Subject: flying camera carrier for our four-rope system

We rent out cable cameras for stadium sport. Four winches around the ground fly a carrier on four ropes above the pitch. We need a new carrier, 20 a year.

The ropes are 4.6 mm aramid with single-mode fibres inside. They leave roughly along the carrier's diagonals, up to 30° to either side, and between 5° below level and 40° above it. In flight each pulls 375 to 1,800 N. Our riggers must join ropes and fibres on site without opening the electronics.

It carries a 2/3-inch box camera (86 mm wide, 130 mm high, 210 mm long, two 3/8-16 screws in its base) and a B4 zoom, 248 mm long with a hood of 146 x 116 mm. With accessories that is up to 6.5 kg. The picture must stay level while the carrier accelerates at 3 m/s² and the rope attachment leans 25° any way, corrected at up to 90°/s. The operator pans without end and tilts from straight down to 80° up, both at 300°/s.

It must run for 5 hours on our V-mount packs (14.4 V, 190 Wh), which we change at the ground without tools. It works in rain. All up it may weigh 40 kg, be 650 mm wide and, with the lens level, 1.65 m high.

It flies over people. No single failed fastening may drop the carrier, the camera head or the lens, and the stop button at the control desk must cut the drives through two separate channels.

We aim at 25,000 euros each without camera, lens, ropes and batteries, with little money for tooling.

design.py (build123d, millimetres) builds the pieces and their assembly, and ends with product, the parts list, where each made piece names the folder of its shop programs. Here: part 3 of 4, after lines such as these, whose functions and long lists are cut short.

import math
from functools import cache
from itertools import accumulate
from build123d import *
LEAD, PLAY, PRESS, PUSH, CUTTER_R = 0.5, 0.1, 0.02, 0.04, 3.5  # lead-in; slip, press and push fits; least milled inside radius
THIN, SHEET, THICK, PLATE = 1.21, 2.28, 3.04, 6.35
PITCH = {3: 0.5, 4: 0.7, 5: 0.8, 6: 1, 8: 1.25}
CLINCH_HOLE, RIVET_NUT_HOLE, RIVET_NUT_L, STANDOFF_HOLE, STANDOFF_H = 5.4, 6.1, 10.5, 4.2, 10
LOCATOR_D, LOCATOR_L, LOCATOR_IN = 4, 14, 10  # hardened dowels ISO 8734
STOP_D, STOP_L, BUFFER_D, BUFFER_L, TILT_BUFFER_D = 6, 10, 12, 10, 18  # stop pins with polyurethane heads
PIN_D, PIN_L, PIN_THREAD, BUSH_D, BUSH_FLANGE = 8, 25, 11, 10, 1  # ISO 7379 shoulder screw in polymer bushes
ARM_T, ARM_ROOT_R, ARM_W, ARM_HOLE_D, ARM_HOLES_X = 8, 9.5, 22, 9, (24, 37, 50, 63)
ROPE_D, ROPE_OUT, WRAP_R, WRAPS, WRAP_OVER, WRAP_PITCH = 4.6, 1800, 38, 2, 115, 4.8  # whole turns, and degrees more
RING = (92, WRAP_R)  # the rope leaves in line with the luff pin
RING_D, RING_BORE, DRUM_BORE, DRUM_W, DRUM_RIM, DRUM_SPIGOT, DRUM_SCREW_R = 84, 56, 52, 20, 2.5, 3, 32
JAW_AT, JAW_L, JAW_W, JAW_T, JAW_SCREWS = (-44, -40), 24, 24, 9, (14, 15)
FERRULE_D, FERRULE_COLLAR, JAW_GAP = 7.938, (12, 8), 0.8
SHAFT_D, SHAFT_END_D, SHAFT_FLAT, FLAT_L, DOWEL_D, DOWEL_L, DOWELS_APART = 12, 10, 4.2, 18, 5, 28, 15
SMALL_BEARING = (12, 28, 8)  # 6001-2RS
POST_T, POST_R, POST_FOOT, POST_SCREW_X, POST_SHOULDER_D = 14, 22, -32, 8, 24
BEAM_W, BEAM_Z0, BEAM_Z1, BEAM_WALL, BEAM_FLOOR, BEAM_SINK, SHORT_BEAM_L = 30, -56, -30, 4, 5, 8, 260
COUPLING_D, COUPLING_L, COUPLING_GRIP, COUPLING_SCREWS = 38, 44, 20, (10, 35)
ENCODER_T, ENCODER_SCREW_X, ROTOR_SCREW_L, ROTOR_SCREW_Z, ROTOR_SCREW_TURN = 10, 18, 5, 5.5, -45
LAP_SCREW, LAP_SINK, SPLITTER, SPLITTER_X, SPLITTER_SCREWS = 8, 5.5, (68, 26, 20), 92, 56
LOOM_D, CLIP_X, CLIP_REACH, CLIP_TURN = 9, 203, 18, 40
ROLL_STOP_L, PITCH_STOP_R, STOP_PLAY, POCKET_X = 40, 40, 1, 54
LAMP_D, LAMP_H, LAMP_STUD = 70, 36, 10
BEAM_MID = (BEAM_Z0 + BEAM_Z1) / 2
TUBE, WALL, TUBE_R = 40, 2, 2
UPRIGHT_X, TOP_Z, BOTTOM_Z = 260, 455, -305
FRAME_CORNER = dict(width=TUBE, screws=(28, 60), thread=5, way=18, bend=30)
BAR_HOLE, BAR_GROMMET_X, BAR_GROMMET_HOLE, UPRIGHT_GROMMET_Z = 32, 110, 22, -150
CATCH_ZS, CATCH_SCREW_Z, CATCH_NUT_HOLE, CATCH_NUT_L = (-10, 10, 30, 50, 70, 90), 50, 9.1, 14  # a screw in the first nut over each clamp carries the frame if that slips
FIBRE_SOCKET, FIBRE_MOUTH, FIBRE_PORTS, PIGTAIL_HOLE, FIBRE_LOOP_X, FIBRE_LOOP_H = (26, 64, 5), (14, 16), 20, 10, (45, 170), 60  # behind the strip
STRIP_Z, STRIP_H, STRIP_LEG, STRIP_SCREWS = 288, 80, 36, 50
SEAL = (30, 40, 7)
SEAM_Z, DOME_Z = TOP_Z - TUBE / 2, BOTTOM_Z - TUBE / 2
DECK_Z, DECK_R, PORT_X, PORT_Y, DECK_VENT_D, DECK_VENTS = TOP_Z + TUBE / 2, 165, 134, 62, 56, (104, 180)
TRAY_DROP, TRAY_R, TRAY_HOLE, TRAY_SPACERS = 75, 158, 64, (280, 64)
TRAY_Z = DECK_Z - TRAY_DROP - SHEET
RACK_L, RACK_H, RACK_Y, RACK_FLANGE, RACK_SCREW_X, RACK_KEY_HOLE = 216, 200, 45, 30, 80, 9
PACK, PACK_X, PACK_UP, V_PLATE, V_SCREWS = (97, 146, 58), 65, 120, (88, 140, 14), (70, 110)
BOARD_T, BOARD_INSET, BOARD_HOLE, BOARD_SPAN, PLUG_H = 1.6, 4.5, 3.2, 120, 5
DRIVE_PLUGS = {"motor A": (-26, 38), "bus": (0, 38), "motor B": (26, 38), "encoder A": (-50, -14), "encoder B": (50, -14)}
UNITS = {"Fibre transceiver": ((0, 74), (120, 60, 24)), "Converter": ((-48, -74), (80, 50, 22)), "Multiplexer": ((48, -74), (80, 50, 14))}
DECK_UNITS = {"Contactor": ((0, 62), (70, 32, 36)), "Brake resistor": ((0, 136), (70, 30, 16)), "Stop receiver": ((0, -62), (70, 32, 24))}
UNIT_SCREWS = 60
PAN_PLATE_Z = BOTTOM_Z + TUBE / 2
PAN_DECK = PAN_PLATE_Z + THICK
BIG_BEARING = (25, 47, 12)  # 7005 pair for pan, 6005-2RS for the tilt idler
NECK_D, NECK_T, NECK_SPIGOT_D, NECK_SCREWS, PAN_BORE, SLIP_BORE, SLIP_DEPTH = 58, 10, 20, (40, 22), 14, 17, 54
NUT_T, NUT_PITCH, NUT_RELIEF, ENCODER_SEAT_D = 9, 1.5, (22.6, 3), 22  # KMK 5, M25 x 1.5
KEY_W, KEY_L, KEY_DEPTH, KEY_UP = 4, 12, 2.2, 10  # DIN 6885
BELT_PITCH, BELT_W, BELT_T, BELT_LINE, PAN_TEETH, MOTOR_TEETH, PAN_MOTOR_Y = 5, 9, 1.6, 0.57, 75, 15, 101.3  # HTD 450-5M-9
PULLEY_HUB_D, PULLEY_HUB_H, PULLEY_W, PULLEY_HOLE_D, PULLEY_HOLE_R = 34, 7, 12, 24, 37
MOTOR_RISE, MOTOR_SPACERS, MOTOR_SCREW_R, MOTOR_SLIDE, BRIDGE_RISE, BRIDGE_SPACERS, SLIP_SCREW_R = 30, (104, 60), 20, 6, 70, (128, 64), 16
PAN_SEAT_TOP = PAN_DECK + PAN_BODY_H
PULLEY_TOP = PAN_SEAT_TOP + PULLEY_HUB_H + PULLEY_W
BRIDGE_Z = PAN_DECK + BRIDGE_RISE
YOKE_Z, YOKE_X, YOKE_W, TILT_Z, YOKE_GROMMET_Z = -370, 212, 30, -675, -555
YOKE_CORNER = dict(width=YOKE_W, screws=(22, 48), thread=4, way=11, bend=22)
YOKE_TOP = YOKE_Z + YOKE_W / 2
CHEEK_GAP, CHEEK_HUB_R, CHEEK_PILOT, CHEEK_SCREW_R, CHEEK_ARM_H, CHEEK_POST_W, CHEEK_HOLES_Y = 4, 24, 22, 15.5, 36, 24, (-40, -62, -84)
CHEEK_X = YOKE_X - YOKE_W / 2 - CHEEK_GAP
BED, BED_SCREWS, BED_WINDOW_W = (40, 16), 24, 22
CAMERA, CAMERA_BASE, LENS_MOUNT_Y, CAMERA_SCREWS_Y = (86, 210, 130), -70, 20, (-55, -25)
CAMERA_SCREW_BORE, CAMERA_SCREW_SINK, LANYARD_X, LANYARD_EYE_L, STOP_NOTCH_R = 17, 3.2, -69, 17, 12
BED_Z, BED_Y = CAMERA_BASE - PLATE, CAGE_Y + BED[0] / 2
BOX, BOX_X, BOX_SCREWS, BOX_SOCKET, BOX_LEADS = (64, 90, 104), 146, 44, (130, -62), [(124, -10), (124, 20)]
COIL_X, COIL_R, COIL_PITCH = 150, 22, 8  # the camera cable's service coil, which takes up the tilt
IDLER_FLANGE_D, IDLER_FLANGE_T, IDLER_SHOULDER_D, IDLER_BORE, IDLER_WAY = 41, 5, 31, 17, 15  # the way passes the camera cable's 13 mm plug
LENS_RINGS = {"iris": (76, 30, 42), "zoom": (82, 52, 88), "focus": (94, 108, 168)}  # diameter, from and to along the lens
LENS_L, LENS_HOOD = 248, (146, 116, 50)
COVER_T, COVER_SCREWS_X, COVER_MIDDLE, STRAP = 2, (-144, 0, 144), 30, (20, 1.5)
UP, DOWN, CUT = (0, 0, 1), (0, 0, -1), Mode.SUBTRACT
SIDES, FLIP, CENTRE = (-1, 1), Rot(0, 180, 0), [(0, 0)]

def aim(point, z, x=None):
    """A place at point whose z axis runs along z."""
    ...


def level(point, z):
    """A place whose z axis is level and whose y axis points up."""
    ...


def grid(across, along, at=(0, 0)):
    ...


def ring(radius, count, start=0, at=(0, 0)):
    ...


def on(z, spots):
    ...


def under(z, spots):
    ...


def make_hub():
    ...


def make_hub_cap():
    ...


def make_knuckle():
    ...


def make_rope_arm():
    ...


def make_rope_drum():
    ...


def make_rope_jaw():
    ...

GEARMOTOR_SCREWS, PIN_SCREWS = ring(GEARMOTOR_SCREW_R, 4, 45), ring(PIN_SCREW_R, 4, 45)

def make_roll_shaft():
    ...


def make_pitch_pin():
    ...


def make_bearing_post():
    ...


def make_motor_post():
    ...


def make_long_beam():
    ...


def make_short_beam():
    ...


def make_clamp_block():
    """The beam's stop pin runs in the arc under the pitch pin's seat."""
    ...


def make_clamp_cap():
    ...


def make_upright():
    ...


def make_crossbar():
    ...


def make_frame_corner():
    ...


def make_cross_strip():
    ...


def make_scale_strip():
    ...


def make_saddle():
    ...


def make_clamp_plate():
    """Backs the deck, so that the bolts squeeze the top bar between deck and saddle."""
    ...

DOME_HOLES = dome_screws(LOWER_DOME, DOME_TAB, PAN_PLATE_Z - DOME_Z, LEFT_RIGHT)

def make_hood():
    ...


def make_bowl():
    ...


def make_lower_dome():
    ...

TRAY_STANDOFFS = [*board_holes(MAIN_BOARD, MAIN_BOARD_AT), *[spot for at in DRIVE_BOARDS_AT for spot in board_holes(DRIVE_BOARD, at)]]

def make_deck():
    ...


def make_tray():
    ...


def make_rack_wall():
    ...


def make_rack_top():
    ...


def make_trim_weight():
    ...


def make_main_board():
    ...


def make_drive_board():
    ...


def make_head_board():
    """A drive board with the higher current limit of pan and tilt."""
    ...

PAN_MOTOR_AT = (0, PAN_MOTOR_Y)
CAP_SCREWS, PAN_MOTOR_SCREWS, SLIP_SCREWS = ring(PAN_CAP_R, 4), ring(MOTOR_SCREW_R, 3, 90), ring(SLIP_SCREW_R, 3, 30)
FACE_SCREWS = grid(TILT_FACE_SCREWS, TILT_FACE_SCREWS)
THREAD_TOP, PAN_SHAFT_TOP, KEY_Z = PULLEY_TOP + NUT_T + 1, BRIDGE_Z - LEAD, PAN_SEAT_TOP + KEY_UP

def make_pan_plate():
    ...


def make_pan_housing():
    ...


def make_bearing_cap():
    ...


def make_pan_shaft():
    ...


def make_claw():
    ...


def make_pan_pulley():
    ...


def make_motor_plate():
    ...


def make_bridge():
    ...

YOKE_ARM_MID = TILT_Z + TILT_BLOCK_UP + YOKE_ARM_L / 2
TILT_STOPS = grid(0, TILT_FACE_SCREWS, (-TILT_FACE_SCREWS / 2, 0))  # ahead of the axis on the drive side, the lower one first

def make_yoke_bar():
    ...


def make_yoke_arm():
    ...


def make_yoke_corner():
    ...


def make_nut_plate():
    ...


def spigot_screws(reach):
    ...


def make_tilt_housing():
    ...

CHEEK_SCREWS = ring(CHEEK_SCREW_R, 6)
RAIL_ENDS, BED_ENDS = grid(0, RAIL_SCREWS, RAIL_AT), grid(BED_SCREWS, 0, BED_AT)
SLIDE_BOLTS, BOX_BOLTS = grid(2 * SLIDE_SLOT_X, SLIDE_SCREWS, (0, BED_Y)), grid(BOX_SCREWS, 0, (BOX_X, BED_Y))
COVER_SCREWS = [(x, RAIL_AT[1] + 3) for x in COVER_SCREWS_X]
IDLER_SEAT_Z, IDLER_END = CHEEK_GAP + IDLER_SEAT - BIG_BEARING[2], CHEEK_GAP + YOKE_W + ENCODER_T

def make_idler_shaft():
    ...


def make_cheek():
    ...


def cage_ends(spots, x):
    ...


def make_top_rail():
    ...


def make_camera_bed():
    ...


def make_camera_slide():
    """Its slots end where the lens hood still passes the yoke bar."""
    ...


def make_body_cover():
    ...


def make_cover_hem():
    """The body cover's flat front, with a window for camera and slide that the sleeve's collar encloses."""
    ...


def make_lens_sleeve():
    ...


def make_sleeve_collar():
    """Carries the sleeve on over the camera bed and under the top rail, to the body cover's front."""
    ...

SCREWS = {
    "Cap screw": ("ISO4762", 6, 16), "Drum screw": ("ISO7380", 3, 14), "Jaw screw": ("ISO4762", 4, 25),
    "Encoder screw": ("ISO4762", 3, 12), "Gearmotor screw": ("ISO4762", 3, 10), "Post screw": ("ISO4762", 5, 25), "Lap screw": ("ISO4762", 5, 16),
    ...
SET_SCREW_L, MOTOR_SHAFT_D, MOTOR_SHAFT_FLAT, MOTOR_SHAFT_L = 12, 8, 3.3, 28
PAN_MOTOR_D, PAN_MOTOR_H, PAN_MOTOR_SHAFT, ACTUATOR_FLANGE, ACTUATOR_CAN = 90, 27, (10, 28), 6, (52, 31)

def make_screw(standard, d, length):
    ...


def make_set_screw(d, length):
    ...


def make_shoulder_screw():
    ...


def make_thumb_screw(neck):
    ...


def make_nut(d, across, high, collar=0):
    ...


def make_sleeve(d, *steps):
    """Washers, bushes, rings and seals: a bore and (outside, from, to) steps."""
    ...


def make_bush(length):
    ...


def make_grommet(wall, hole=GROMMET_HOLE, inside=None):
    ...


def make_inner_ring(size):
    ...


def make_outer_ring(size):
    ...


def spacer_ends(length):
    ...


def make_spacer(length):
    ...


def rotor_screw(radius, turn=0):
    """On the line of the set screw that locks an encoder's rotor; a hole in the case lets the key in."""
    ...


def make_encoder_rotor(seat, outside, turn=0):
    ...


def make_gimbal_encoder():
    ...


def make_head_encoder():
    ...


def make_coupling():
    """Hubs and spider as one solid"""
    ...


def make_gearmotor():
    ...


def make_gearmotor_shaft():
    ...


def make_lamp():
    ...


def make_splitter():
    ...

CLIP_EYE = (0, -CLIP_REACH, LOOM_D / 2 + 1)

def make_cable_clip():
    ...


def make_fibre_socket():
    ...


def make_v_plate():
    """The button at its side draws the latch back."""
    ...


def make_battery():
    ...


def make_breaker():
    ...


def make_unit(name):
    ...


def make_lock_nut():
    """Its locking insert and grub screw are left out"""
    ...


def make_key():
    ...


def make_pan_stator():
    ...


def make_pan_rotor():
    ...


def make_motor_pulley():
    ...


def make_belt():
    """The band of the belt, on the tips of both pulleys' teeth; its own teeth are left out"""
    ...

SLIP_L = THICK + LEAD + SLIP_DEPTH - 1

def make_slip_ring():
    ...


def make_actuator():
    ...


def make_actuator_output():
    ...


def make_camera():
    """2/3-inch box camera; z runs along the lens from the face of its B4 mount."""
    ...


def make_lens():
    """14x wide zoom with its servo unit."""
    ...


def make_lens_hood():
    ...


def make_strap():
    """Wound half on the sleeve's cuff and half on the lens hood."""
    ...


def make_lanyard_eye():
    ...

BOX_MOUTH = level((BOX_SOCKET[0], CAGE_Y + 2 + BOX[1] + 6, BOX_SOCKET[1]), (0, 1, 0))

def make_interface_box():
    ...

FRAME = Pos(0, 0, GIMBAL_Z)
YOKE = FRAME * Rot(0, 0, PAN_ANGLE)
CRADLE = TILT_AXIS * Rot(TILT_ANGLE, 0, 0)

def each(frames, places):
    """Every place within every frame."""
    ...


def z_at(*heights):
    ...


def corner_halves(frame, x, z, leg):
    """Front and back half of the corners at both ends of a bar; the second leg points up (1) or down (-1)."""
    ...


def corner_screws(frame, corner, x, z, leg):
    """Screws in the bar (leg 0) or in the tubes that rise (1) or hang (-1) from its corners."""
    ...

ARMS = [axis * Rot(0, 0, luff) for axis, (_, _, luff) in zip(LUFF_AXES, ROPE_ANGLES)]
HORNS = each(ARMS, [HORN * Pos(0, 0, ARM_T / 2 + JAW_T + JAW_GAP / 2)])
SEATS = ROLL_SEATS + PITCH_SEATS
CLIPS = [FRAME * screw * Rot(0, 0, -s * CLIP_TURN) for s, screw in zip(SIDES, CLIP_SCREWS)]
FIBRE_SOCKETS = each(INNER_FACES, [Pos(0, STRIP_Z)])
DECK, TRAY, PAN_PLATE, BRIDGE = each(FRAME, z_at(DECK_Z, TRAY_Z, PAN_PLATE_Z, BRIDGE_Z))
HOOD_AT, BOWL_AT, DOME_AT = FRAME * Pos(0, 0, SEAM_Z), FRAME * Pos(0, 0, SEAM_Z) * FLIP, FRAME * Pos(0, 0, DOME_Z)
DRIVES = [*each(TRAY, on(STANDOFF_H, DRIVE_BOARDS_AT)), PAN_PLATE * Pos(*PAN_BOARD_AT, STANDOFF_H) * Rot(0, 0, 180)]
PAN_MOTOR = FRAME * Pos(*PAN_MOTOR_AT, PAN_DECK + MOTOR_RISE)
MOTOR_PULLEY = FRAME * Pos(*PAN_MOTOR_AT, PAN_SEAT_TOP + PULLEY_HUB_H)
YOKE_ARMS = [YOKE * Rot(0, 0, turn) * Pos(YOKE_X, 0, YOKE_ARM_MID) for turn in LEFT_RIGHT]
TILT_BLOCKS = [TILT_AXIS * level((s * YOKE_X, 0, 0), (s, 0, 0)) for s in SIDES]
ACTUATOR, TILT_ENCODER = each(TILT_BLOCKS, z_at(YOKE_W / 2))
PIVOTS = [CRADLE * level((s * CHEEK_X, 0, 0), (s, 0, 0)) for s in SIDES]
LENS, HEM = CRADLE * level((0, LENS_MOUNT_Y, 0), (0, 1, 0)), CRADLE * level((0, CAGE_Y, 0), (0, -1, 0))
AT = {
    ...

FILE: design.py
    "Pan shaft": [YOKE], "Key": [YOKE * level((BIG_BEARING[0] / 2 - KEY_DEPTH, 0, KEY_Z), (1, 0, 0))],
    "Pan pulley": each(YOKE, z_at(PAN_SEAT_TOP)), "Lock nut": each(YOKE, z_at(PULLEY_TOP)),
    "Motor spacer": each(FRAME, on(PAN_DECK, grid(*MOTOR_SPACERS, PAN_MOTOR_AT))), "Motor plate": [PAN_MOTOR],
    "Pan stator": [PAN_MOTOR], "Pan rotor": [PAN_MOTOR], "Pan motor screw": each(PAN_MOTOR, on(THICK, PAN_MOTOR_SCREWS)),
    "Motor pulley": [MOTOR_PULLEY], "Pulley screw": [MOTOR_PULLEY * aim((0, SHAFT_FLAT + 6, PULLEY_W + 5), (0, 1, 0))],
    "Belt": each(FRAME, z_at(PAN_SEAT_TOP + PULLEY_HUB_H + (PULLEY_W - BELT_W) / 2)),
    "Bridge spacer": each(FRAME, on(PAN_DECK, grid(*BRIDGE_SPACERS))), "Bridge": [BRIDGE], "Bridge nut": each(BRIDGE, on(THICK, FACE_SCREWS)),
    "Spacer screw": each(PAN_MOTOR, on(THICK, grid(*MOTOR_SPACERS))) + each(BRIDGE, on(THICK, grid(*BRIDGE_SPACERS))),
    "Pan encoder": [BRIDGE * FLIP], "Pan encoder rotor": [BRIDGE * FLIP], "Pan encoder screw": each(BRIDGE * FLIP, on(ENCODER_T - 3.5, FACE_SCREWS)),
    "Slip ring": each(BRIDGE, z_at(THICK)), "Slip ring rotor": each(BRIDGE, z_at(THICK)), "Slip ring screw": each(BRIDGE, on(THICK + 2.5, SLIP_SCREWS)),
    "Lower dome": [DOME_AT], "Dome screw": each(DOME_AT, DOME_HOLES),
    # Yoke
    "Yoke bar": [YOKE * aim((0, 0, YOKE_Z), (1, 0, 0), UP)], "Nut plate": each(YOKE, z_at(YOKE_TOP - WALL)), "Neck bush": each(YOKE, z_at(YOKE_TOP - WALL)),
    "Neck screw": each(YOKE, on(YOKE_TOP + NECK_T, grid(*NECK_SCREWS))),
    "Yoke corner": corner_halves(YOKE, YOKE_X, YOKE_Z, -1), "Yoke arm": YOKE_ARMS,
    "Yoke screw": [p for leg in (0, -1) for p in corner_screws(YOKE, YOKE_CORNER, YOKE_X, YOKE_Z, leg)] + each(TILT_BLOCKS, spigot_screws(TUBE / 2)),
    "Yoke grommet": each(YOKE_ARMS, [aim((YOKE_W / 2, 0, YOKE_GROMMET_Z - YOKE_ARM_MID), (1, 0, 0))]),
    "Drive housing": TILT_BLOCKS[:1], "Idler housing": TILT_BLOCKS[1:], "Tilt stop": each(TILT_BLOCKS[0], under(-YOKE_W / 2, TILT_STOPS)),
    "Tilt actuator": [ACTUATOR], "Actuator output": PIVOTS[:1], "Actuator screw": each(ACTUATOR, on(ACTUATOR_FLANGE, FACE_SCREWS)),
    "Idler inner ring": each(PIVOTS[1], z_at(IDLER_SEAT_Z)), "Idler outer ring": each(PIVOTS[1], z_at(IDLER_SEAT_Z)), "Idler shaft": PIVOTS[1:], "Idler bush": each(PIVOTS[1], z_at(IDLER_END)),
    "Tilt encoder": [TILT_ENCODER], "Tilt encoder rotor": [TILT_ENCODER], "Tilt encoder screw": each(TILT_ENCODER, on(ENCODER_T - 3.5, FACE_SCREWS)),
    # Cradle
    "Cheek": [CRADLE * level((x, 0, 0), (1, 0, 0)) for x in (-CHEEK_X, CHEEK_X - PLATE)], "Cheek screw": each(PIVOTS, under(-PLATE, CHEEK_SCREWS)),
    "Top rail": [CRADLE], "Rail screw": each(CRADLE, cage_ends(RAIL_ENDS, CHEEK_X)),
    "Camera bed": [CRADLE], "Bed screw": each(CRADLE, cage_ends(BED_ENDS, CHEEK_X)),
    "Camera slide": each(CRADLE, z_at(BED_Z)), "Slide washer": each(CRADLE, on(CAMERA_BASE, SLIDE_BOLTS)),
    "Slide screw": each(CRADLE, on(CAMERA_BASE + 1, SLIDE_BOLTS)),
    "Camera": [LENS], "Camera screw": each(CRADLE, under(BED_Z + CAMERA_SCREW_SINK, [(0, y) for y in CAMERA_SCREWS_Y])),
    "Lanyard eye": each(CRADLE, on(BED_Z, [(LANYARD_X, BED_Y)])), "Lanyard screw": each(CRADLE, on(BED_Z + 2, [(LANYARD_X, BED_Y)])),
    **{name: [LENS] for name in ("Lens", "Iris ring", "Zoom ring", "Focus ring", "Front glass", "Lens hood")},
    "Interface box": [CRADLE], "Box screw": each(CRADLE, under(BED_Z - BED[1], BOX_BOLTS)),
    "Body cover": [CRADLE], "Cover hem": [HEM], "Cover screw": each(HEM, on(COVER_T, COVER_SCREWS)),
    "Sleeve collar": [CRADLE], "Lens sleeve": [CRADLE], "Sleeve strap": [CRADLE],
}


def placed(name, shape=None):
    piece = shape or make_screw(*SCREWS[name])
    return [place * piece for place in AT[name]]


# ================================================================ Names, steps and cables for the product

AISLE = TRAY_Z + STANDOFF_H + BOARD_T + PLUG_H
LOOM_Y, HEAD_CABLE_Y, PIGTAIL_ASIDE = -4, 4.6, 6.5  # side by side in the frame's tubes


def copies(name, first=0, count=None):
    return [f"{name}-{k + 1}" for k in range(len(AT[name]))][first:][:count]


def every(*names):
    return [copy for name in names for copy in copies(name)]


def share(k, of, *names):
    """The k-th of so many equal shares of each piece's copies."""
    return [copy for name in names for copy in copies(name, k * len(AT[name]) // of, len(AT[name]) // of)]


def place_of(copy):
    name, _, number = copy.rpartition("-")
    return AT[name][int(number) - 1]


def point(place, spot=(0, 0, 0)):
    return [round(v, 3) for v in (place * Pos(*spot)).position]


def way(place, direction=UP):
    return [round(v, 5) + 0.0 for v in (place * Pos(*direction)).position - place.position]


def put(names, direction=UP, travel=None, **words):
    """Steps that bring these copies in from a direction of their own; those that come the same way share a step."""
    steps = {}
    for copy in every(names) if isinstance(names, str) else names:
        reach = travel or SCREWS[copy.rpartition("-")[0]][2] + 2
        heading = way(place_of(copy), direction)
        steps.setdefault(tuple(heading), {"put": [], "from": heading, "travel": reach, **words})["put"].append(copy)
    return list(steps.values())


def one_by_one(names, direction, travel):
    return [step for copy in names for step in put([copy], direction, travel)]


def group(name, first, *steps):
    return {"group": name, "steps": [{"put": first}, *[step for some in steps for step in some]]}


def bring(name, heading, travel):
    return [{"put": ["@" + name], "from": list(heading), "travel": travel}]


def slide_corners(names, frame, travel):
    return [{"put": [copy], "from": way(frame, (s, 0, 0)), "travel": travel} for copy, s in zip(names, (-1, -1, 1, 1))]


def cable(d, finish, *legs, bend=3.5):
    """A cable round corners given as (body, place, corner, corner, ...), with bends of so many diameters where there is room."""
    corners = [(body, (place * Pos(*spot)).position) for body, place, *spots in legs for spot in spots]
    runs = [b - a for (_, a), (_, b) in zip(corners, corners[1:])]
    wanted = [0, *[bend * d * math.tan(math.radians(a.get_angle(b)) / 2) for a, b in zip(runs, runs[1:])], 0]
    room = [min(1, run.length / (a + b + 1e-9)) for run, a, b in zip(runs, wanted, wanted[1:])]
    cuts = [cut * min(room[max(k - 1, 0):k + 1]) for k, cut in enumerate(wanted)]
    through = []
    for k, run in enumerate(runs):
        ahead = run.normalized()
        ends = [(corners[k][0], corners[k][1] + ahead * cuts[k]), (corners[k + 1][0], corners[k + 1][1] - ahead * cuts[k + 1])]
        through += [[body, [round(v, 2) for v in spot], [round(v, 4) for v in ahead]] for body, spot in ends[:1 + ((ends[1][1] - ends[0][1]).length > 0.5)]]
    return {"d": d, "finish": finish, "through": through}


def rope(k):
    """From the corner pulley's direction on to the drum, round it, and into its ferrule."""
    arm, body, first = ARMS[k], f"arm {k + 1}", ARM_T / 2 + WRAP_PITCH / 2 + PLAY
    through = [[body, point(arm, (ROPE_OUT, 0, first)), way(arm, (-1, 0, 0))]]
    for turned in range(0, 360 * WRAPS + WRAP_OVER, 45):
        there = arm * Pos(*RING, first + WRAP_PITCH * turned / 360) * Rot(0, 0, -turned) * Pos(0, -WRAP_R)
        through.append([body, point(there), way(there, (-1, 0, 0))])
    through.append([body, point(HORNS[k], (JAW_L / 2 + ROPE_D / 2, 0, 0)), way(HORNS[k], (-1, 0, 0))])
    return {"d": ROPE_D, "finish": "light grey plastic", "through": through}


def fibre(k, side, port, swing):
    """From the rope's ferrule by way of swing, round a spare loop behind the strip that pays out as the gimbal leans, to its socket on the upright."""
    tail, y, mouth = -JAW_L / 2 - FERRULE_COLLAR[1], 9 * port, FIBRE_SOCKET[2] + FIBRE_MOUTH[1]
    low = STRIP_Z - STRIP_H / 2 + 8
    (near, far), high = FIBRE_LOOP_X, low + FIBRE_LOOP_H
    loop = [(side * x, y + 1.2 * turn, z) for turn, (x, z) in enumerate(((far, low), (far, high), (near, high), (near, STRIP_Z + port * FIBRE_PORTS / 2 - 20)))]
    return cable(3, "light grey plastic", (f"arm {k + 1}", HORNS[k], (tail, 0, 0), (tail - 16, 0, 0)), ("frame", FRAME, *swing, *loop),
                 ("frame", FIBRE_SOCKETS[side > 0], *[(0, port * FIBRE_PORTS / 2, mouth + z) for z in (40, 0)]), bend=8)


def pigtail(s):
    """Two fibres from a socket up the upright, along the top bar and through the tray to the multiplexer."""
    x, z, port = UPRIGHT_X - PIGTAIL_ASIDE, TOP_Z - PIGTAIL_ASIDE, UNITS["Multiplexer"][0][0] - 16 + 6 * s
    inset, down = (FRAME_CORNER["bend"] - PIGTAIL_ASIDE) * (2 - math.sqrt(2)), BAR_GROMMET_X + PIGTAIL_ASIDE - 1
    return cable(3, "yellow plastic", ("frame", FIBRE_SOCKETS[s > 0], (0, 0, -2 * WALL)),
                 ("frame", FRAME, (s * (UPRIGHT_X - 5), 1, STRIP_Z), (s * (UPRIGHT_X - 5), 1, STRIP_Z + 45), (s * x, 1, STRIP_Z + 80), (s * x, 1, z - inset),
                  (s * (x - inset), 1, z), (s * 186, 1, z), (s * 146, 1, TOP_Z + 2), (s * down, 1, TOP_Z + 2)),
                 ("frame", TRAY, (s * down, 1, 6), (s * 60, -24, 6), (s * 14, -14, 6), (port - 20, -14, -20), (port, -32, -8), (port, -49, -8)), bend=6)


def safety_loop():
    """A steel bond through all four rings. The ropes leave on both sides of the closed frame, so it also catches the frame if hub or gimbal part."""
    spots = [(f"arm {k + 1}", arm * Pos(RING[0], RING[1] - DRUM_BORE / 2 + 8, DRUM_W / 2)) for k, arm in enumerate(ARMS)]
    return {"d": 2.5, "finish": "stainless steel", "through": [[body, point(there), way(there, DOWN)] for body, there in [*spots, spots[0]]]}


def lanyard():
    """A steel wire from the camera bed, choked round the lens behind its iris ring."""
    choke = [(x, LENS_MOUNT_Y + 8 + k, z) for k, (x, z) in enumerate(ring(38.5, 8, 180) + ring(38.5, 1, 180))]
    return cable(2, "stainless steel", ("cradle", CRADLE, (LANYARD_X, BED_Y + LANYARD_EYE_L, BED_Z + 2), (LANYARD_X, BED_Y + 34, BED_Z + 2), (-54, LENS_MOUNT_Y, 20), *choke), bend=15)


def camera_cable():
    """Down the yoke and in through the idler; a coil takes up the tilt, and a loop leaves room to draw the plug."""
    lead = cable(6, "black rubber", ("yoke", YOKE, *down_yoke(1, 2.5, -1.5, 272), (272, 0, TILT_Z)), ("cradle", CRADLE, (CHEEK_X - PLATE, 0, 0)))
    turns = [CRADLE * Pos(COIL_X - COIL_PITCH * turned / 360, 0, 0) * Rot(turned + 45, 0, 0) * Pos(0, COIL_R, 0) for turned in range(0, 945, 45)]
    tail = cable(6, "black rubber", ("cradle", CRADLE, (BOX_SOCKET[0], 0, -COIL_R), (BOX_SOCKET[0], 44, -COIL_R)), ("cradle", CRADLE * BOX_MOUTH, (0, 0, 66), (0, 0, 0)))
    return {**lead, "through": [*lead["through"], *[["cradle", point(there), way(there)] for there in turns], *tail["through"]]}


def plug(board, plugs, name, *onward):
    """A cable's start at a board's socket, and its next corners as offsets from there."""
    x, y = plugs[name]
    return "frame", board, *[(x + a, y + b, BOARD_T + PLUG_H + c) for a, b, c in [(0, 0, 0), *onward]]


def backward(leg):
    return *leg[:2], *leg[:1:-1]


def down_upright(s, y):
    """Corners from under the top bar, through its grommet and round the corner into the upright on side s."""
    inset = FRAME_CORNER["bend"] * (2 - math.sqrt(2))
    return [(s * BAR_GROMMET_X, y, TOP_Z + 10), (s * 148, y, TOP_Z + 10), (s * 186, y, TOP_Z), (s * (UPRIGHT_X - inset), y, TOP_Z), (s * UPRIGHT_X, y, TOP_Z - inset)]


def into_pan_unit(s, y):
    inset = FRAME_CORNER["bend"] * (2 - math.sqrt(2))
    return [(s * UPRIGHT_X, y, BOTTOM_Z + inset), (s * (UPRIGHT_X - inset), y, BOTTOM_Z), (s * (BAR_GROMMET_X + 45), 0, BOTTOM_Z - 6),
            (s * BAR_GROMMET_X, 0, BOTTOM_Z - 6)]


def down_yoke(s, x, y, out):
    """Corners from the slip ring's rotor, through the yoke's bar and arm, and out by the arm's grommet."""
    inset, low = YOKE_CORNER["bend"] * (2 - math.sqrt(2)), YOKE_Z - 7
    return [(x, y, BRIDGE_Z + THICK - SLIP_L - 9), (x, y, low), (s * 70, y, low), (s * 130, y, YOKE_Z), (s * (YOKE_X - inset), y, YOKE_Z),
            (s * YOKE_X, y, YOKE_Z - inset), (s * YOKE_X, y, YOKE_Z - 70), (s * (YOKE_X - 6), y, YOKE_GROMMET_Z + 50),
            (s * (YOKE_X - 6), y, YOKE_GROMMET_Z), (s * out, y, YOKE_GROMMET_Z)]


def into_loom(s):
    """The end of a lead, where it joins the loom under the top bar."""
    return "frame", FRAME, (s * BAR_GROMMET_X, LOOM_Y, AISLE - 4), (s * BAR_GROMMET_X, LOOM_Y, SEAM_Z - 4)


def gimbal_loom(s):
    """From a drive board, down an upright, and in a free loop under the clamp, clear of the ropes, to the splitter on the cross."""
    board, y = DRIVES[s > 0], -BEAM_W / 2 - SPLITTER[2] / 2
    near_plug, far_plug, encoder = ("motor B", "motor A", "encoder B") if s > 0 else ("motor A", "motor B", "encoder A")
    return [
        cable(LOOM_D, "black rubber", ("frame", FRAME, (s * BAR_GROMMET_X, LOOM_Y, SEAM_Z - 4), *down_upright(s, LOOM_Y), (s * UPRIGHT_X, LOOM_Y, CATCH_SCREW_Z),
                                       (s * (UPRIGHT_X + 11), LOOM_Y, UPRIGHT_GROMMET_Z + 50), (s * (UPRIGHT_X + 11), 0, UPRIGHT_GROMMET_Z), (s * 165, 0, UPRIGHT_GROMMET_Z),
                                       (s * 165, -85, UPRIGHT_GROMMET_Z + 10), (s * 222, -75, -112)),
              ("cross", CLIPS[s > 0], *[(s * x, *CLIP_EYE[1:]) for x in (40, -22)]), ("cross", FRAME, (s * (SPLITTER_X + SPLITTER[0] / 2), y, BEAM_MID)), bend=3),
        cable(5, "black rubber", plug(board, DRIVE_PLUGS, near_plug, (0, 24, -2)), into_loom(s)),
        cable(5, "black rubber", plug(board, DRIVE_PLUGS, far_plug, (0, 36, -4)), into_loom(s)),
        cable(3, "black rubber", plug(board, DRIVE_PLUGS, encoder, (s * 16, 0, 0), (s * 16, 58, -4)), into_loom(s)),
    ]


def cross_lead(d, port, *corners):
    """From the top of a splitter, at x = port."""
    return cable(d, "black rubber", ("cross", FRAME, (port, -BEAM_W / 2 - 9, BEAM_MID + SPLITTER[1] / 2), *corners))


def thread(d, start, end, male=False, pitch=None):
    return {"male": male, "d": d, "pitch": pitch or PITCH[d], "from": list(start), "to": list(end)}


def threads_in(places, d, depth, pitch=None):
    return [thread(d, point(p), point(p, (0, 0, -depth)), pitch=pitch) for p in places]


def made(material, finish, *names):
    return {name: {"folder": name.lower().replace(" ", "_"), "material": material, "finish": finish} for name in names}

def bought(what, finish, material, **parts):
    """One bought article: the grams of each piece, or (grams, threads)."""
    return {name.replace("_", " "): {"bought": what, "finish": finish, "material": material,
                                     **({"grams": v[0], "threads": v[1]} if isinstance(v, tuple) else {"grams": v})} for name, v in parts.items()}


def standard(what, *names):
    return {name: {"bought": what, "finish": "stainless steel"} for name in names}


def hinge(name, on_body, place, span=None, pose=0, **words):
    return {"name": name, "type": "hinge", "on": on_body, "moves": words.pop("moves", name), "at": point(place), "axis": way(place),
            **({"range": [end - pose for end in span]} if span else {}), **words}


if __name__ == "__main__":
    clinch_nut = make_sleeve(4, (7.9, 0, 2), (CLINCH_HOLE, -0.9, 0))
    encoder_rotor, locator = make_encoder_rotor(ENCODER_SEAT_D, 35.6), make_sleeve(0, (LOCATOR_D, 0, LOCATOR_L))
    rivet_nut = make_sleeve(4, (RIVET_NUT_HOLE, -RIVET_NUT_L, 0))
    pitch_stop, tilt_stop = (make_sleeve(0, (STOP_D, -STOP_L, 0), (head, 0, BUFFER_L)) for head in (BUFFER_D, TILT_BUFFER_D))
    assembly = Compound(children=[
        *placed("Hub", make_hub()),  # Hub
        *placed("Hub cap", make_hub_cap()),  # Hub cap
        *placed("Cap screw"),  # Cap screw
        *placed("Cap pin", locator),  # Cap pin
        *placed("Swivel pin", make_shoulder_screw()),  # Swivel pin
        *placed("Knuckle", make_knuckle()),  # Knuckle
        *placed("Swivel bush", make_bush(6.5)),  # Swivel bush
        *placed("Luff pin", make_shoulder_screw()),  # Luff pin
        *placed("Luff washer", make_sleeve(6.4, (12, 0, 1.6))),  # Luff washer
        *placed("Luff nut", make_nut(6, 10, 5.2, 1.8)),  # Luff nut
        *placed("Rope arm", make_rope_arm()),  # Rope arm
        *placed("Luff bush", make_bush(3)),  # Luff bush
        *placed("Rope drum", make_rope_drum()),  # Rope drum
        *placed("Drum screw"),  # Drum screw
        *placed("Drum pin", locator),  # Drum pin
        *placed("Rope ferrule", make_sleeve(ROPE_D, (FERRULE_D, -JAW_L, 0), (FERRULE_COLLAR[0], 0, FERRULE_COLLAR[1]))),  # Rope ferrule
        *placed("Rope jaw", make_rope_jaw()),  # Rope jaw
        *placed("Jaw screw"),  # Jaw screw
        *placed("Roll shaft", make_roll_shaft()),  # Roll shaft
        *placed("Dowel", make_sleeve(0, (DOWEL_D, 0, DOWEL_L))),  # Dowel
        *placed("Shim", make_sleeve(SHAFT_D + PLAY, (17, 0, 1))),  # Shim
        *placed("Gimbal inner ring", make_inner_ring(SMALL_BEARING)),  # Gimbal inner ring
        *placed("Gimbal outer ring", make_outer_ring(SMALL_BEARING)),  # Gimbal outer ring
        *placed("Bearing post", make_bearing_post()),  # Bearing post
        *placed("Gimbal encoder", make_gimbal_encoder()),  # Gimbal encoder
        *placed("Gimbal encoder rotor", make_encoder_rotor(SHAFT_D, POST_SHOULDER_D - 0.4, ROTOR_SCREW_TURN)),  # Gimbal encoder rotor
        *placed("Encoder screw"),  # Encoder screw
        *placed("Rotor screw", make_set_screw(3, ROTOR_SCREW_L)),  # Rotor screw
        *placed("Coupling", make_coupling()),  # Coupling
        *placed("Coupling screw", make_set_screw(5, SET_SCREW_L)),  # Coupling screw
        *placed("Motor post", make_motor_post()),  # Motor post
        *placed("Gearmotor", make_gearmotor()),  # Gearmotor
        *placed("Gearmotor shaft", make_gearmotor_shaft()),  # Gearmotor shaft
        *placed("Gearmotor screw"),  # Gearmotor screw
        *placed("Long beam", make_long_beam()),  # Long beam
        *placed("Short beam", make_short_beam()),  # Short beam
        *placed("Lap screw"),  # Lap screw
        *placed("Post screw"),  # Post screw
        *placed("Lamp", make_lamp()),  # Lamp
        *placed("Roll stop", make_sleeve(0, (6, -ROLL_STOP_L, 0), (BUFFER_D, 0, BUFFER_L))),  # Roll stop
        *placed("Stop nut", make_nut(6, 10, 5.2)),  # Stop nut
        *placed("Pitch stop", pitch_stop),  # Pitch stop
        *placed("Splitter", make_splitter()),  # Splitter
        *placed("Splitter screw"),  # Splitter screw
        *placed("Cable clip", make_cable_clip()),  # Cable clip
        *placed("Clip screw"),  # Clip screw
        *placed("Pitch pin", make_pitch_pin()),  # Pitch pin
        *placed("Pin screw"),  # Pin screw
        *placed("Clamp block", make_clamp_block()),  # Clamp block
        *placed("Clamp cap", make_clamp_cap()),  # Clamp cap
        *placed("Clamp screw"),  # Clamp screw
        *placed("Upright", make_upright()),  # Upright
        *placed("Crossbar", make_crossbar()),  # Crossbar
        *placed("Scale strip", make_scale_strip()),  # Scale strip
        *placed("Frame corner", make_frame_corner()),  # Frame corner
        *placed("Bar screw"),  # Bar screw
        *placed("Upright screw"),  # Upright screw
        *placed("Upright grommet", make_grommet(WALL)),  # Upright grommet
        *placed("Bar grommet", make_grommet(WALL, BAR_GROMMET_HOLE)),  # Bar grommet
        *placed("Strip nut", rivet_nut),  # Strip nut
        *placed("Cross strip", make_cross_strip()),  # Cross strip
        *placed("Strip screw", make_thumb_screw(0)),  # Strip screw
        *placed("Catch nut", make_sleeve(6, (CATCH_NUT_HOLE, -CATCH_NUT_L, 0))),  # Catch nut
        *placed("Catch screw"),  # Catch screw
        *placed("Socket nut", rivet_nut),  # Socket nut
        *placed("Fibre socket", make_fibre_socket()),  # Fibre socket
        *placed("Socket screw"),  # Socket screw
        *placed("Saddle", make_saddle()),  # Saddle
        *placed("Saddle pin", locator),  # Saddle pin
        *placed("Clamp plate", make_clamp_plate()),  # Clamp plate
        *placed("Deck", make_deck()),  # Deck
        *placed("Deck nut", clinch_nut),  # Deck nut
        *placed("Deck bolt"),  # Deck bolt
        *placed("Deck grommet", make_grommet(THICK, inside=8)),  # Deck grommet
        *placed("Foot screw"),  # Foot screw
        *placed("Breaker", make_breaker()),  # Breaker
        *placed("Breaker nut", make_nut(12, 15, 3)),  # Breaker nut
        *placed("Rack wall", make_rack_wall()),  # Rack wall
        *placed("Rack nut", clinch_nut),  # Rack nut
        *placed("Plate nut", clinch_nut),  # Plate nut
        *placed("Battery plate", make_v_plate()),  # Battery plate
        *placed("Plate screw"),  # Plate screw
        *placed("Battery", make_battery()),  # Battery
        *placed("Rack top", make_rack_top()),  # Rack top
        *placed("Rack screw"),  # Rack screw
        *placed("Trim bolt"),  # Trim bolt
        *placed("Trim weight", make_trim_weight()),  # Trim weight
        *placed("Trim nut", make_nut(8, 13, 6.8, 2.4)),  # Trim nut
        *placed("Tray spacer", make_spacer(TRAY_DROP)),  # Tray spacer
        *placed("Tray", make_tray()),  # Tray
        *placed("Tray screw"),  # Tray screw
        *placed("Tray nut", clinch_nut),  # Tray nut
        *placed("Standoff", make_sleeve(3, (STANDOFF_HOLE, 0, STANDOFF_H))),  # Standoff
        *placed("Fibre transceiver", make_unit("Fibre transceiver")),  # Fibre transceiver
        *placed("Converter", make_unit("Converter")),  # Converter
        *placed("Multiplexer", make_unit("Multiplexer")),  # Multiplexer
        *placed("Contactor", make_unit("Contactor")),  # Contactor
        *placed("Brake resistor", make_unit("Brake resistor")),  # Brake resistor
        *placed("Stop receiver", make_unit("Stop receiver")),  # Stop receiver
        *placed("Unit screw"),  # Unit screw
        *placed("Main board", make_main_board()),  # Main board
        *placed("Drive board", make_drive_board()),  # Drive board
        *placed("Head board", make_head_board()),  # Head board
        *placed("Board screw"),  # Board screw
        *placed("Hood", make_hood()),  # Hood
        *placed("Bowl", make_bowl()),  # Bowl
        *placed("Bowl grommet", make_grommet(WALL)),  # Bowl grommet
        *placed("Thumb screw", make_thumb_screw(6)),  # Thumb screw
        *placed("Pan plate", make_pan_plate()),  # Pan plate
        *placed("Pan plate nut", clinch_nut),  # Pan plate nut
        *placed("Pan housing", make_pan_housing()),  # Pan housing
        *placed("Pan bolt"),  # Pan bolt
        *placed("Shaft seal", make_sleeve(SEAL[0], (SEAL[1], 0, SEAL[2]))),  # Shaft seal
        *placed("Pan inner ring", make_inner_ring(BIG_BEARING)),  # Pan inner ring
        *placed("Pan outer ring", make_outer_ring(BIG_BEARING)),  # Pan outer ring
        *placed("Bearing cap", make_bearing_cap()),  # Bearing cap
        *placed("Retainer screw"),  # Retainer screw
        *placed("Pan shaft", make_pan_shaft()),  # Pan shaft
        *placed("Claw", make_claw()),  # Claw
        *placed("Claw screw"),  # Claw screw
        *placed("Key", make_key()),  # Key
        *placed("Pan pulley", make_pan_pulley()),  # Pan pulley
        *placed("Lock nut", make_lock_nut()),  # Lock nut
        *placed("Motor spacer", make_spacer(MOTOR_RISE)),  # Motor spacer
        *placed("Motor plate", make_motor_plate()),  # Motor plate
        *placed("Pan stator", make_pan_stator()),  # Pan stator
        *placed("Pan rotor", make_pan_rotor()),  # Pan rotor
        *placed("Pan motor screw"),  # Pan motor screw
        *placed("Motor pulley", make_motor_pulley()),  # Motor pulley
        *placed("Pulley screw", make_set_screw(4, 6)),  # Pulley screw
        *placed("Belt", make_belt()),  # Belt
        *placed("Bridge spacer", make_spacer(BRIDGE_RISE)),  # Bridge spacer
        *placed("Bridge", make_bridge()),  # Bridge
        *placed("Bridge nut", clinch_nut),  # Bridge nut
        *placed("Spacer screw"),  # Spacer screw
        *placed("Pan encoder", make_head_encoder()),  # Pan encoder
        *placed("Pan encoder rotor", encoder_rotor),  # Pan encoder rotor
        *placed("Pan encoder screw"),  # Pan encoder screw
        *placed("Slip ring", make_slip_ring()),  # Slip ring
        *placed("Slip ring rotor", make_sleeve(0, (8, -SLIP_L - 1, -10.1), (PAN_BORE + PLAY, -SLIP_L - 9, -SLIP_L - PLAY))),  # Slip ring rotor
        *placed("Slip ring screw"),  # Slip ring screw
        *placed("Lower dome", make_lower_dome()),  # Lower dome
        *placed("Dome screw"),  # Dome screw
        *placed("Yoke bar", make_yoke_bar()),  # Yoke bar
        *placed("Nut plate", make_nut_plate()),  # Nut plate
        *placed("Neck bush", make_sleeve(16, (NECK_SPIGOT_D + PLAY, -PLATE, 0))),  # Neck bush
        *placed("Neck screw"),  # Neck screw
        *placed("Yoke corner", make_yoke_corner()),  # Yoke corner
        *placed("Yoke arm", make_yoke_arm()),  # Yoke arm
        *placed("Yoke screw"),  # Yoke screw
        *placed("Yoke grommet", make_grommet(WALL)),  # Yoke grommet
        *placed("Drive housing", make_tilt_housing()),  # Drive housing
        *placed("Idler housing", make_tilt_housing()),  # Idler housing
        *placed("Tilt stop", tilt_stop),  # Tilt stop
        *placed("Tilt actuator", make_actuator()),  # Tilt actuator
        *placed("Actuator output", make_actuator_output()),  # Actuator output
        *placed("Actuator screw"),  # Actuator screw
        *placed("Idler inner ring", make_inner_ring(BIG_BEARING)),  # Idler inner ring
        *placed("Idler outer ring", make_outer_ring(BIG_BEARING)),  # Idler outer ring
        *placed("Idler shaft", make_idler_shaft()),  # Idler shaft
        *placed("Idler bush", make_sleeve(IDLER_WAY, (IDLER_BORE + PLAY, -IDLER_END - PLATE, 0), (21, 0, 1.5))),  # Idler bush
        *placed("Tilt encoder", make_head_encoder()),  # Tilt encoder
        *placed("Tilt encoder rotor", encoder_rotor),  # Tilt encoder rotor
        *placed("Tilt encoder screw"),  # Tilt encoder screw
        *placed("Cheek", make_cheek()),  # Cheek
        *placed("Cheek screw"),  # Cheek screw
        *placed("Top rail", make_top_rail()),  # Top rail
        *placed("Rail screw"),  # Rail screw
        *placed("Camera bed", make_camera_bed()),  # Camera bed
        *placed("Bed screw"),  # Bed screw
        *placed("Camera slide", make_camera_slide()),  # Camera slide
        *placed("Slide washer", make_sleeve(5.3, (10, 0, 1))),  # Slide washer
        *placed("Slide screw"),  # Slide screw
        *placed("Camera", make_camera()),  # Camera
        *placed("Camera screw", make_screw("ISO4762", 9.525, 12)),  # Camera screw
        *placed("Lens", make_lens()),  # Lens
        *placed("Iris ring", make_sleeve(68 + PLAY, LENS_RINGS["iris"])),  # Iris ring
        *placed("Zoom ring", make_sleeve(68 + PLAY, LENS_RINGS["zoom"])),  # Zoom ring
        *placed("Focus ring", make_sleeve(68 + PLAY, LENS_RINGS["focus"])),  # Focus ring
        *placed("Front glass", make_sleeve(0, (80, LENS_L - 34, LENS_L - 31))),  # Front glass
        *placed("Lens hood", make_lens_hood()),  # Lens hood
        *placed("Lanyard eye", make_lanyard_eye()),  # Lanyard eye
        *placed("Lanyard screw"),  # Lanyard screw
        *placed("Interface box", make_interface_box()),  # Interface box
        *placed("Box screw"),  # Box screw
        *placed("Body cover", make_body_cover()),  # Body cover
        *placed("Cover hem", make_cover_hem()),  # Cover hem
        *placed("Cover screw"),  # Cover screw
        *placed("Sleeve collar", make_sleeve_collar()),  # Sleeve collar
        *placed("Lens sleeve", make_lens_sleeve()),  # Lens sleeve
        *placed("Sleeve strap", make_strap()),  # Sleeve strap
    ])

    BLACK, PALE, WHITE, STEEL, ALU = "#1c1d20 paint", "aluminium", "#f4f4f0 plastic", "stainless steel", "aluminium 6061-T6"
    ANODISED = "#1c1d20 anodised"
    LENS_UNIT = "14x 4.3 mm B4 zoom lens with 12 V servo unit for zoom, focus and iris"
    X, Y, NX, NY = (1, 0, 0), (0, 1, 0), (-1, 0, 0), (0, -1, 0)
    FOUR, SLIP_TOP, TRAY_POSTS = range(4), BRIDGE_Z + THICK + 8, len(TRAY_STANDOFFS)
    PAN_PLUG_Z, PACK_Y, PACK_LEAD_Z = PAN_PLATE_Z + STANDOFF_H + BOARD_T + PLUG_H, RACK_Y + V_PLATE[2] / 2, DECK_Z + PACK_UP - 35

    def turning(k):
        """What turns with the shaft at gimbal station k."""
        return share(k, 4, "Gimbal inner ring", "Coupling", "Coupling screw", "Gearmotor shaft")

    def station(k):
        """Post, encoder, coupling and motor, pushed one after the other on to the shaft of station k.
        The bearing is already in its post; a sleeve through the post's bore presses on its inner ring, so no force passes the balls."""
        encoder = [*put(share(k - 1, 2, "Gimbal encoder", "Gimbal encoder rotor"), UP, 70), *put(share(k - 1, 2, "Encoder screw")),
                   *put([f"Rotor screw-{k}"], UP, 20)] if k in (1, 2) else []
        return [*bring(f"bearing post {k + 1}", way(SEATS[k]), 75), *encoder,
                *put(share(k, 4, "Coupling"), UP, 25), *bring(f"gimbal drive {k + 1}", way(SEATS[k]), 25), *put(share(k, 4, "Coupling screw"), UP, 16)]

    def pressed(sheet, names):
        return [[copy, sheet, "press"] for copy in names]

    product = {
        "name": "Four-rope stadium camera dolly",
        "yearly": 20,
        "part_of": "four-winch cable camera system",
        "stands": False,
        "mounted": ["Hub-1"],  # nothing is bolted down: the hub hangs by its arms on the four ropes, and the winches fly it
        "pieces": {
            **made("aluminium 7075-T6", ANODISED, "Hub"),
            **made("aluminium 7075-T6", PALE, "Hub cap", "Knuckle", "Rope arm"),
            **made(ALU, PALE, "Rope drum", "Rope jaw", "Pan pulley", "Pan housing", "Drive housing", "Clamp plate"),
            **made(ALU, ANODISED, "Bearing post", "Motor post", "Long beam", "Short beam", "Clamp block", "Clamp cap", "Frame corner", "Saddle",
                   "Yoke corner", "Cheek", "Top rail", "Camera bed", "Camera slide", "Claw"),
            "Idler housing": {"folder": "drive_housing", "material": ALU, "finish": ANODISED},
            **made("aluminium 6063-T6", BLACK, "Upright", "Crossbar", "Yoke bar", "Yoke arm"),
            **made("aluminium 5052-H32", PALE, "Scale strip", "Deck", "Tray", "Rack wall", "Rack top", "Bearing cap", "Motor plate", "Bridge"),
            **made("aluminium 5052-H32", ANODISED, "Pan plate"),
            **made("aluminium 5052-H32", "#b9bbb8 paint", "Cross strip"),
            **made("stainless steel 420", STEEL, "Roll shaft", "Pitch pin"),
            **made("stainless steel 303", STEEL, "Idler shaft"),
            **made("stainless steel 303", "blackened steel", "Pan shaft"),
            **made("stainless steel 304", STEEL, "Trim weight", "Nut plate"),
            **made("ASA", WHITE, "Hood", "Bowl", "Lower dome"),
            **made("fabric", "#d5dae0 plastic", "Body cover", "Cover hem", "Sleeve collar"),
            **made("fabric", "chrome", "Lens sleeve"),  # cloth that is sold aluminised, not a plating
            **made("FR4", "green plastic", "Main board", "Drive board", "Head board"),
            # Every screw without a lock nut is set with medium-strength thread locker, which the joins name only for the lamp
            **{name: {"bought": f"{kind} M{d}x{length}", "finish": STEEL} for name, (kind, d, length) in SCREWS.items()},
            **standard(f"ISO4026 M5x{SET_SCREW_L}", "Coupling screw"), **standard("ISO4026 M4x6", "Pulley screw"),
            **standard(f"ISO4026 M3x{ROTOR_SCREW_L}", "Rotor screw"), **standard("ISO4032 M6", "Stop nut"),
            **standard("ISO7089 M6", "Luff washer"), **standard("ISO7089 M5", "Slide washer"), **standard("ISO7040 M6", "Luff nut"), **standard("ISO7040 M8", "Trim nut"),
            **standard(f"STANDOFF M3x{STANDOFF_H}", "Standoff"),
            **bought(f"hardened dowel pin ISO 8734 C, {DOWEL_D} x {DOWEL_L}", STEEL, "stainless steel 420", Dowel=4.3),
            **bought(f"hardened dowel pin ISO 8734 C, {LOCATOR_D} x {LOCATOR_L}", STEEL, "stainless steel 420", Cap_pin=1.4, Drum_pin=1.4, Saddle_pin=1.4),
            **bought("potted rope terminal for 4.6 mm aramid, conical socket, 5/16 inch shank, 5 kN", STEEL, STEEL, Rope_ferrule=11),
            **bought(f"stop pin: ground dowel {STOP_D} m6 x {STOP_L} with polyurethane head 12 x 10", "black plastic", "steel", Pitch_stop=6),
            **bought(f"stop pin: ground dowel {STOP_D} m6 x {STOP_L} with polyurethane head {TILT_BUFFER_D} x {BUFFER_L}", "black plastic", "steel", Tilt_stop=8),
            **bought(f"stop bolt M6 x {ROLL_STOP_L} with polyurethane head 12 x 10", "blackened steel", "steel", Roll_stop=(12, [thread(6, (0, 0, 0), (0, 0, -ROLL_STOP_L), True)])),
            **bought("swaged eye for 2 mm wire, M5", STEEL, STEEL, Lanyard_eye=2),
            **bought("bulkhead socket for two single-mode fibres, screw-lock plugs, IP67, with pigtails", "black plastic", "PBT-GF30", Fibre_socket=30),
            **standard("CLINCH M4", "Deck nut", "Rack nut", "Plate nut", "Tray nut", "Pan plate nut", "Bridge nut"),
            # The bulge that setting raises behind the wall is left out
            **bought("blind rivet nut M4 with flush head", STEEL, STEEL, **dict.fromkeys(("Strip_nut", "Socket_nut"), (1, threads_in(z_at(0), 4, RIVET_NUT_L)))),
            **bought("blind rivet nut M6 with flush head", STEEL, STEEL, Catch_nut=(3, threads_in(z_at(0), 6, CATCH_NUT_L))),
            **bought("sealed deep-groove ball bearing 6001-2RS, 12 x 28 x 8", STEEL, STEEL, Gimbal_inner_ring=6, Gimbal_outer_ring=16),
            **bought("sealed deep-groove ball bearing 6005-2RS, 25 x 47 x 12", STEEL, STEEL, Idler_inner_ring=28, Idler_outer_ring=52),
            **bought("sealed angular-contact ball bearing 7005, 25 x 47 x 12", STEEL, "steel", Pan_inner_ring=28, Pan_outer_ring=50),
            **bought("shoulder screw ISO 7379 8 x 25, M6", STEEL, STEEL, **dict.fromkeys(
                ("Swivel_pin", "Luff_pin"), (17, [thread(6, (0, 0, -PIN_L), (0, 0, -PIN_L - PIN_THREAD), True)]))),
            **bought("flanged fibre-filled bush 8 x 10 x 7.5, 80 MPa", "dark grey plastic", "PA6-GF30", Swivel_bush=0.5),
            **bought("flanged fibre-filled bush 8 x 10 x 4, 80 MPa", "dark grey plastic", "PA6-GF30", Luff_bush=0.3),
            **bought("ribbed nylon cable bush 16 x 20", "black plastic", "PA6", Neck_bush=0.8),
            **bought("ribbed nylon cable bush 15 x 17, flanged", "black plastic", "PA6", Idler_bush=2),
            **bought("shim washer DIN 988 12 x 17 x 1", STEEL, STEEL, Shim=1),
            **bought("hollow-shaft absolute encoder with set-screw hub, 12 mm bore, 17 bit SSI, 5 V", BLACK, "aluminium", Gimbal_encoder=24,
                     Gimbal_encoder_rotor=(10, threads_in([rotor_screw(11.8, ROTOR_SCREW_TURN)], 3, 5.8))),
            **bought("hollow-shaft absolute encoder with set-screw hub, 22 mm bore, 19 bit SSI, 5 V", BLACK, "aluminium", Pan_encoder=55, Tilt_encoder=55,
                     **dict.fromkeys(("Pan_encoder_rotor", "Tilt_encoder_rotor"), (18, threads_in([rotor_screw(17.8)], 3, 6.8)))),
            **bought("backlash-free jaw coupling 38 x 44, clamping hubs with set screws, bores 10 and 8, 17 N m", BLACK, "aluminium", Coupling=(95, threads_in(
                [aim((0, COUPLING_D / 2, z), Y) for z in COUPLING_SCREWS], 5, 15))),
            **bought("brushless servo gearmotor 32 mm, four-stage high-torque planetary 294:1, 24 V 2.5 A 5500 rpm, 12 N m, 16 N m at 3.4 A", BLACK, "steel",
                     Gearmotor=(420, threads_in(under(0, GEARMOTOR_SCREWS), 3, 7)), Gearmotor_shaft=15),
            **bought("LED tally beacon 70 mm, 12 V 3 W, M6 stud", "#e8281e plastic", "PC", Lamp=(80, [thread(6, (0, 0, 0), (0, 0, -LAMP_STUD), True)])),
            **bought("junction box 68 x 26 x 20 with solder terminals, potted after wiring, IP67, 6 A", "black plastic", "PA6", Splitter=45),
            **bought("P-clip for 9 mm cable", "black plastic", "PA6", Cable_clip=1),
            **bought("cable grommet 14 x 18 x 2", "black rubber", "rubber EPDM", Upright_grommet=1, Bowl_grommet=1, Yoke_grommet=1),
            **bought("cable grommet 18 x 22 x 2", "black rubber", "rubber EPDM", Bar_grommet=1.5),
            **bought("cable grommet 8 x 18 x 3", "black rubber", "rubber EPDM", Deck_grommet=1),
            **bought("sealed toggle circuit breaker, hydraulic-magnetic, 80 V DC 30 A, M12 neck", "black plastic", "PA6", Breaker=(45, [thread(12, (0, 0, 0), (0, 0, 10), True, 1)])),
            **bought("panel nut M12 x 1", STEEL, STEEL, Breaker_nut=(2, [thread(12, (0, 0, 0), (0, 0, 3), pitch=1)])),
            **bought("V-mount battery plate with latch, side release button and two-pole contact block, 15 A", "black plastic", "PA6", Battery_plate=130),
            **bought("V-mount lithium battery pack 14.4 V 190 Wh with protection circuit and thermistor", "dark grey plastic", "ABS", Battery=1200),
            **{name: piece for part, length in (("Tray_spacer", TRAY_DROP), ("Motor_spacer", MOTOR_RISE), ("Bridge_spacer", BRIDGE_RISE))
               for name, piece in bought(f"hexagon spacer M4 x {length}, female at both ends", PALE, "aluminium", **{
                   part: (round(length / 9), threads_in(spacer_ends(length), 4, 10))}).items()},
            **{name: piece for part, what, grams in (("Fibre_transceiver", "fibre transceiver for video, Ethernet, serial data and a stop contact of 60 V 1 A, 12 V 8 W", 260),
                                                     ("Converter", "DC converter 18 to 75 V in, 12 V 100 W out", 180),
                                                     ("Multiplexer", "passive optical wavelength multiplexer, four lines, with a separate wavelength for the stop receiver", 70),
                                                     ("Contactor", "sealed DC contactor 60 V 50 A, coil 18 to 36 V 2 W", 130),
                                                     ("Brake_resistor", "aluminium-clad brake resistor 4.7 ohm 50 W", 45),
                                                     ("Stop_receiver", "fibre stop receiver with sender, contact of 60 V 1 A that opens when the light signal fails, 12 V 1 W", 70))
               for name, piece in bought(what, PALE, "aluminium", **{part: (grams, threads_in(on(0, grid(UNIT_SCREWS, 0)), 3, 8))}).items()},
            **bought("knurled thumb screw DIN 464 M4 x 10", "blackened steel", STEEL, Thumb_screw=(8, [thread(4, (0, 0, 0), (0, 0, -10), True)])),
            **bought("low knurled thumb screw DIN 653 M4 x 10", STEEL, STEEL, Strip_screw=(6, [thread(4, (0, 0, 0), (0, 0, -10), True)])),
            **bought("shaft seal 30 x 40 x 7", "black rubber", "rubber NBR", Shaft_seal=6),
            **bought("parallel key DIN 6885 A 4 x 4 x 12", STEEL, "steel", Key=2),
            **bought("lock nut KMK 5 with locking insert, M25 x 1.5", STEEL, "steel", Lock_nut=(30, [thread(25, (0, 0, 0), (0, 0, NUT_T), pitch=NUT_PITCH)])),
            **bought("flat brushless servo motor 90 x 27 with Hall sensors, 24 V 3 A, 0.65 N m, 1.3 N m at 6 A", "blackened steel", "steel",
                     Pan_stator=(380, threads_in(on(0, PAN_MOTOR_SCREWS), 5, 7)), Pan_rotor=250),
            **bought("timing pulley HTD 15-5M-09, bore 10", PALE, "aluminium", Motor_pulley=(16, [thread(4, (0, 10, PULLEY_W + 5), (0, 4.6, PULLEY_W + 5))])),
            **bought("timing belt HTD 450-5M-9", "black rubber", "rubber CR", Belt=16),
            **bought("capsule slip ring, 36 ways of 2 A (four for each tilt phase, three each for 12 V and ground), one HD video way, rubber drive ring",
                     "black plastic", "PA6", Slip_ring=38, Slip_ring_rotor=12),
            **bought("strain wave servo actuator size 11, 100:1, 24 V 2.8 A, 4.2 N m, 11 N m at 5.6 A", PALE, "steel",
                     Tilt_actuator=520, Actuator_output=(100, threads_in(under(0, CHEEK_SCREWS), 4, CHEEK_GAP + 1.9))),
            **bought("2/3-inch box camera with B4 breech clamp, 12 V 24 W", "dark grey paint", "aluminium", Camera=(1700, threads_in(
                [aim((0, CAMERA_BASE, y - LENS_MOUNT_Y), NY) for y in CAMERA_SCREWS_Y], 9.525, 10, 1.588))),
            **bought("low-head camera screw 3/8-16 x 12", STEEL, STEEL, Camera_screw=(10, [thread(9.525, (0, 0, 0), (0, 0, -12), True, 1.588)])),
            **bought(LENS_UNIT, BLACK, "aluminium", Lens=1500, Iris_ring=30, Zoom_ring=90, Focus_ring=170, Lens_hood=110),
            **bought(LENS_UNIT, "#16263a plastic", "glass", Front_glass=90),
            **bought("elastic strap 20 x 1.5", "black rubber", "rubber NR", Sleeve_strap=12),
            **bought("camera and lens interface box with 13 mm screw-lock hybrid socket, IP65, 12 V 5 W", "dark grey paint", "aluminium", Interface_box=(350, threads_in(under(BED_Z, BOX_BOLTS), 5, 12))),
        },
        "bodies": {
            "hub": [*every("Hub", "Hub cap", "Cap screw", "Cap pin", "Swivel pin", "Roll shaft", "Dowel", "Shim"), *turning(0), *turning(1),
                    "Gimbal encoder rotor-1", "Rotor screw-1"],
            **{f"knuckle {k + 1}": share(k, 4, "Knuckle", "Swivel bush", "Luff pin", "Luff washer", "Luff nut") for k in FOUR},
            **{f"arm {k + 1}": share(k, 4, "Rope arm", "Luff bush", "Rope drum", "Drum screw", "Drum pin", "Rope ferrule", "Rope jaw", "Jaw screw") for k in FOUR},
            "cross": every("Long beam", "Short beam", "Lap screw", "Post screw", "Bearing post", "Gimbal outer ring", "Gimbal encoder", "Encoder screw",
                           "Motor post", "Gearmotor", "Gearmotor screw", "Lamp", "Splitter", "Splitter screw", "Cable clip", "Clip screw", "Roll stop", "Stop nut", "Pitch stop"),
            "frame": [*turning(2), *turning(3), "Gimbal encoder rotor-2", "Rotor screw-2", *every(
                "Pitch pin", "Pin screw", "Clamp block", "Clamp cap", "Clamp screw", "Upright", "Crossbar", "Scale strip", "Frame corner", "Bar screw",
                "Upright screw", "Upright grommet", "Bar grommet", "Cross strip", "Strip screw", "Strip nut", "Saddle", "Deck grommet", "Foot screw", "Bridge nut",
                "Catch nut", "Catch screw", "Socket nut", "Fibre socket", "Socket screw", "Saddle pin", "Claw", "Claw screw",
                "Clamp plate", "Deck", "Deck nut", "Deck bolt", *DECK_UNITS, "Head board", "Breaker",
                "Breaker nut", "Rack wall", "Rack nut", "Plate nut", "Battery plate", "Plate screw", "Battery", "Rack top", "Rack screw", "Trim bolt", "Trim weight",
                "Trim nut", "Tray spacer", "Tray", "Tray screw", "Tray nut", "Standoff", *UNITS, "Unit screw", "Main board", "Drive board", "Board screw",
                "Hood", "Bowl", "Bowl grommet", "Thumb screw", "Pan plate", "Pan plate nut", "Pan housing", "Pan bolt", "Shaft seal", "Pan outer ring",
                "Bearing cap", "Retainer screw", "Motor spacer", "Motor plate", "Pan stator", "Pan motor screw", "Belt", "Bridge spacer", "Bridge",
                "Spacer screw", "Pan encoder", "Pan encoder screw", "Slip ring", "Slip ring screw", "Lower dome", "Dome screw")],
            "pan motor": every("Pan rotor", "Motor pulley", "Pulley screw"),
            "yoke": every("Pan shaft", "Pan inner ring", "Key", "Pan pulley", "Lock nut", "Pan encoder rotor", "Slip ring rotor", "Yoke bar", "Nut plate",
                          "Neck bush", "Neck screw", "Yoke corner", "Yoke arm", "Yoke screw", "Yoke grommet", "Drive housing", "Idler housing", "Tilt actuator",
                          "Actuator screw", "Idler outer ring", "Tilt encoder", "Tilt encoder screw", "Tilt stop") + ["Rotor screw-3"],
            "cradle": every("Camera bed", "Actuator output", "Idler inner ring", "Idler shaft", "Idler bush", "Tilt encoder rotor", "Cheek", "Cheek screw", "Top rail",
                            "Rail screw", "Bed screw", "Camera slide", "Slide washer", "Slide screw", "Camera", "Camera screw", "Lens", "Front glass", "Lens hood",
                            "Interface box", "Box screw", "Lanyard eye", "Lanyard screw", "Body cover", "Cover hem", "Cover screw", "Sleeve collar", "Lens sleeve",
                            "Sleeve strap") + ["Rotor screw-4"],
            **{name: [f"{name.title()} ring-1"] for name in LENS_RINGS},
        },
        "joins": [
            *[join for k in FOUR for join in (*pressed(f"Knuckle-{k + 1}", share(k, 4, "Swivel bush")), *pressed(f"Rope arm-{k + 1}", share(k, 4, "Luff bush", "Drum pin")))],
            *[[f"Saddle pin-{k}", f"Saddle-{k}", "press"] for k in (1, 2)],
            *pressed("Long beam-1", every("Pitch stop")), *pressed("Drive housing-1", every("Tilt stop")),
            *pressed("Hub-1", every("Dowel", "Cap pin")), *pressed("Roll shaft-1", copies("Gimbal inner ring", 0, 2)),
            *pressed("Pitch pin-1", ["Gimbal inner ring-3"]), *pressed("Pitch pin-2", ["Gimbal inner ring-4"]),
            *[[f"Gimbal outer ring-{k + 1}", f"Bearing post-{k + 1}", "press"] for k in FOUR],
            *[[f"Clamp cap-{k}", f"Upright-{k}", "clamp"] for k in (1, 2)], *[[f"Scale strip-{k}", f"Upright-{k}", "glue"] for k in (1, 2)],
            *pressed("Deck-1", every("Deck nut")), *pressed("Tray-1", [*every("Tray nut"), *copies("Standoff", 0, TRAY_POSTS)]),
            *pressed("Rack wall-1", share(0, 2, "Rack nut", "Plate nut")), *pressed("Rack wall-2", share(1, 2, "Rack nut", "Plate nut")),
            *pressed("Pan plate-1", [*every("Pan plate nut"), *copies("Standoff", TRAY_POSTS)]), *pressed("Saddle-2", ["Shaft seal-1"]),
            *[[f"Battery-{k + 1}", f"Battery plate-{k + 1}", "snap"] for k in FOUR],
            *pressed("Bridge-1", every("Bridge nut")), *pressed("Nut plate-1", ["Neck bush-1"]),
            *[[nut, f"Upright-{2 - k}", "crimp"] for k in (0, 1) for nut in share(k, 2, "Strip nut")],
            *[[nut, f"Upright-{k + 1}", "crimp"] for k in (0, 1) for nut in share(k, 2, "Catch nut", "Socket nut")], ["Lamp-1", "Short beam-1", "glue"],
            *pressed("Idler housing-1", ["Idler outer ring-1"]), *pressed("Idler shaft-1", every("Idler inner ring", "Idler bush")),
            *pressed("Pan shaft-1", ["Slip ring rotor-1"]), ["Lens-1", "Camera-1", "clamp"],
            ["Body cover-1", "Cover hem-1", "sew"], ["Sleeve collar-1", "Cover hem-1", "sew"], ["Lens sleeve-1", "Sleeve collar-1", "sew"],
            ["Sleeve strap-1", "Lens sleeve-1", "tie"], ["Sleeve strap-1", "Lens hood-1", "tie"],
        ],
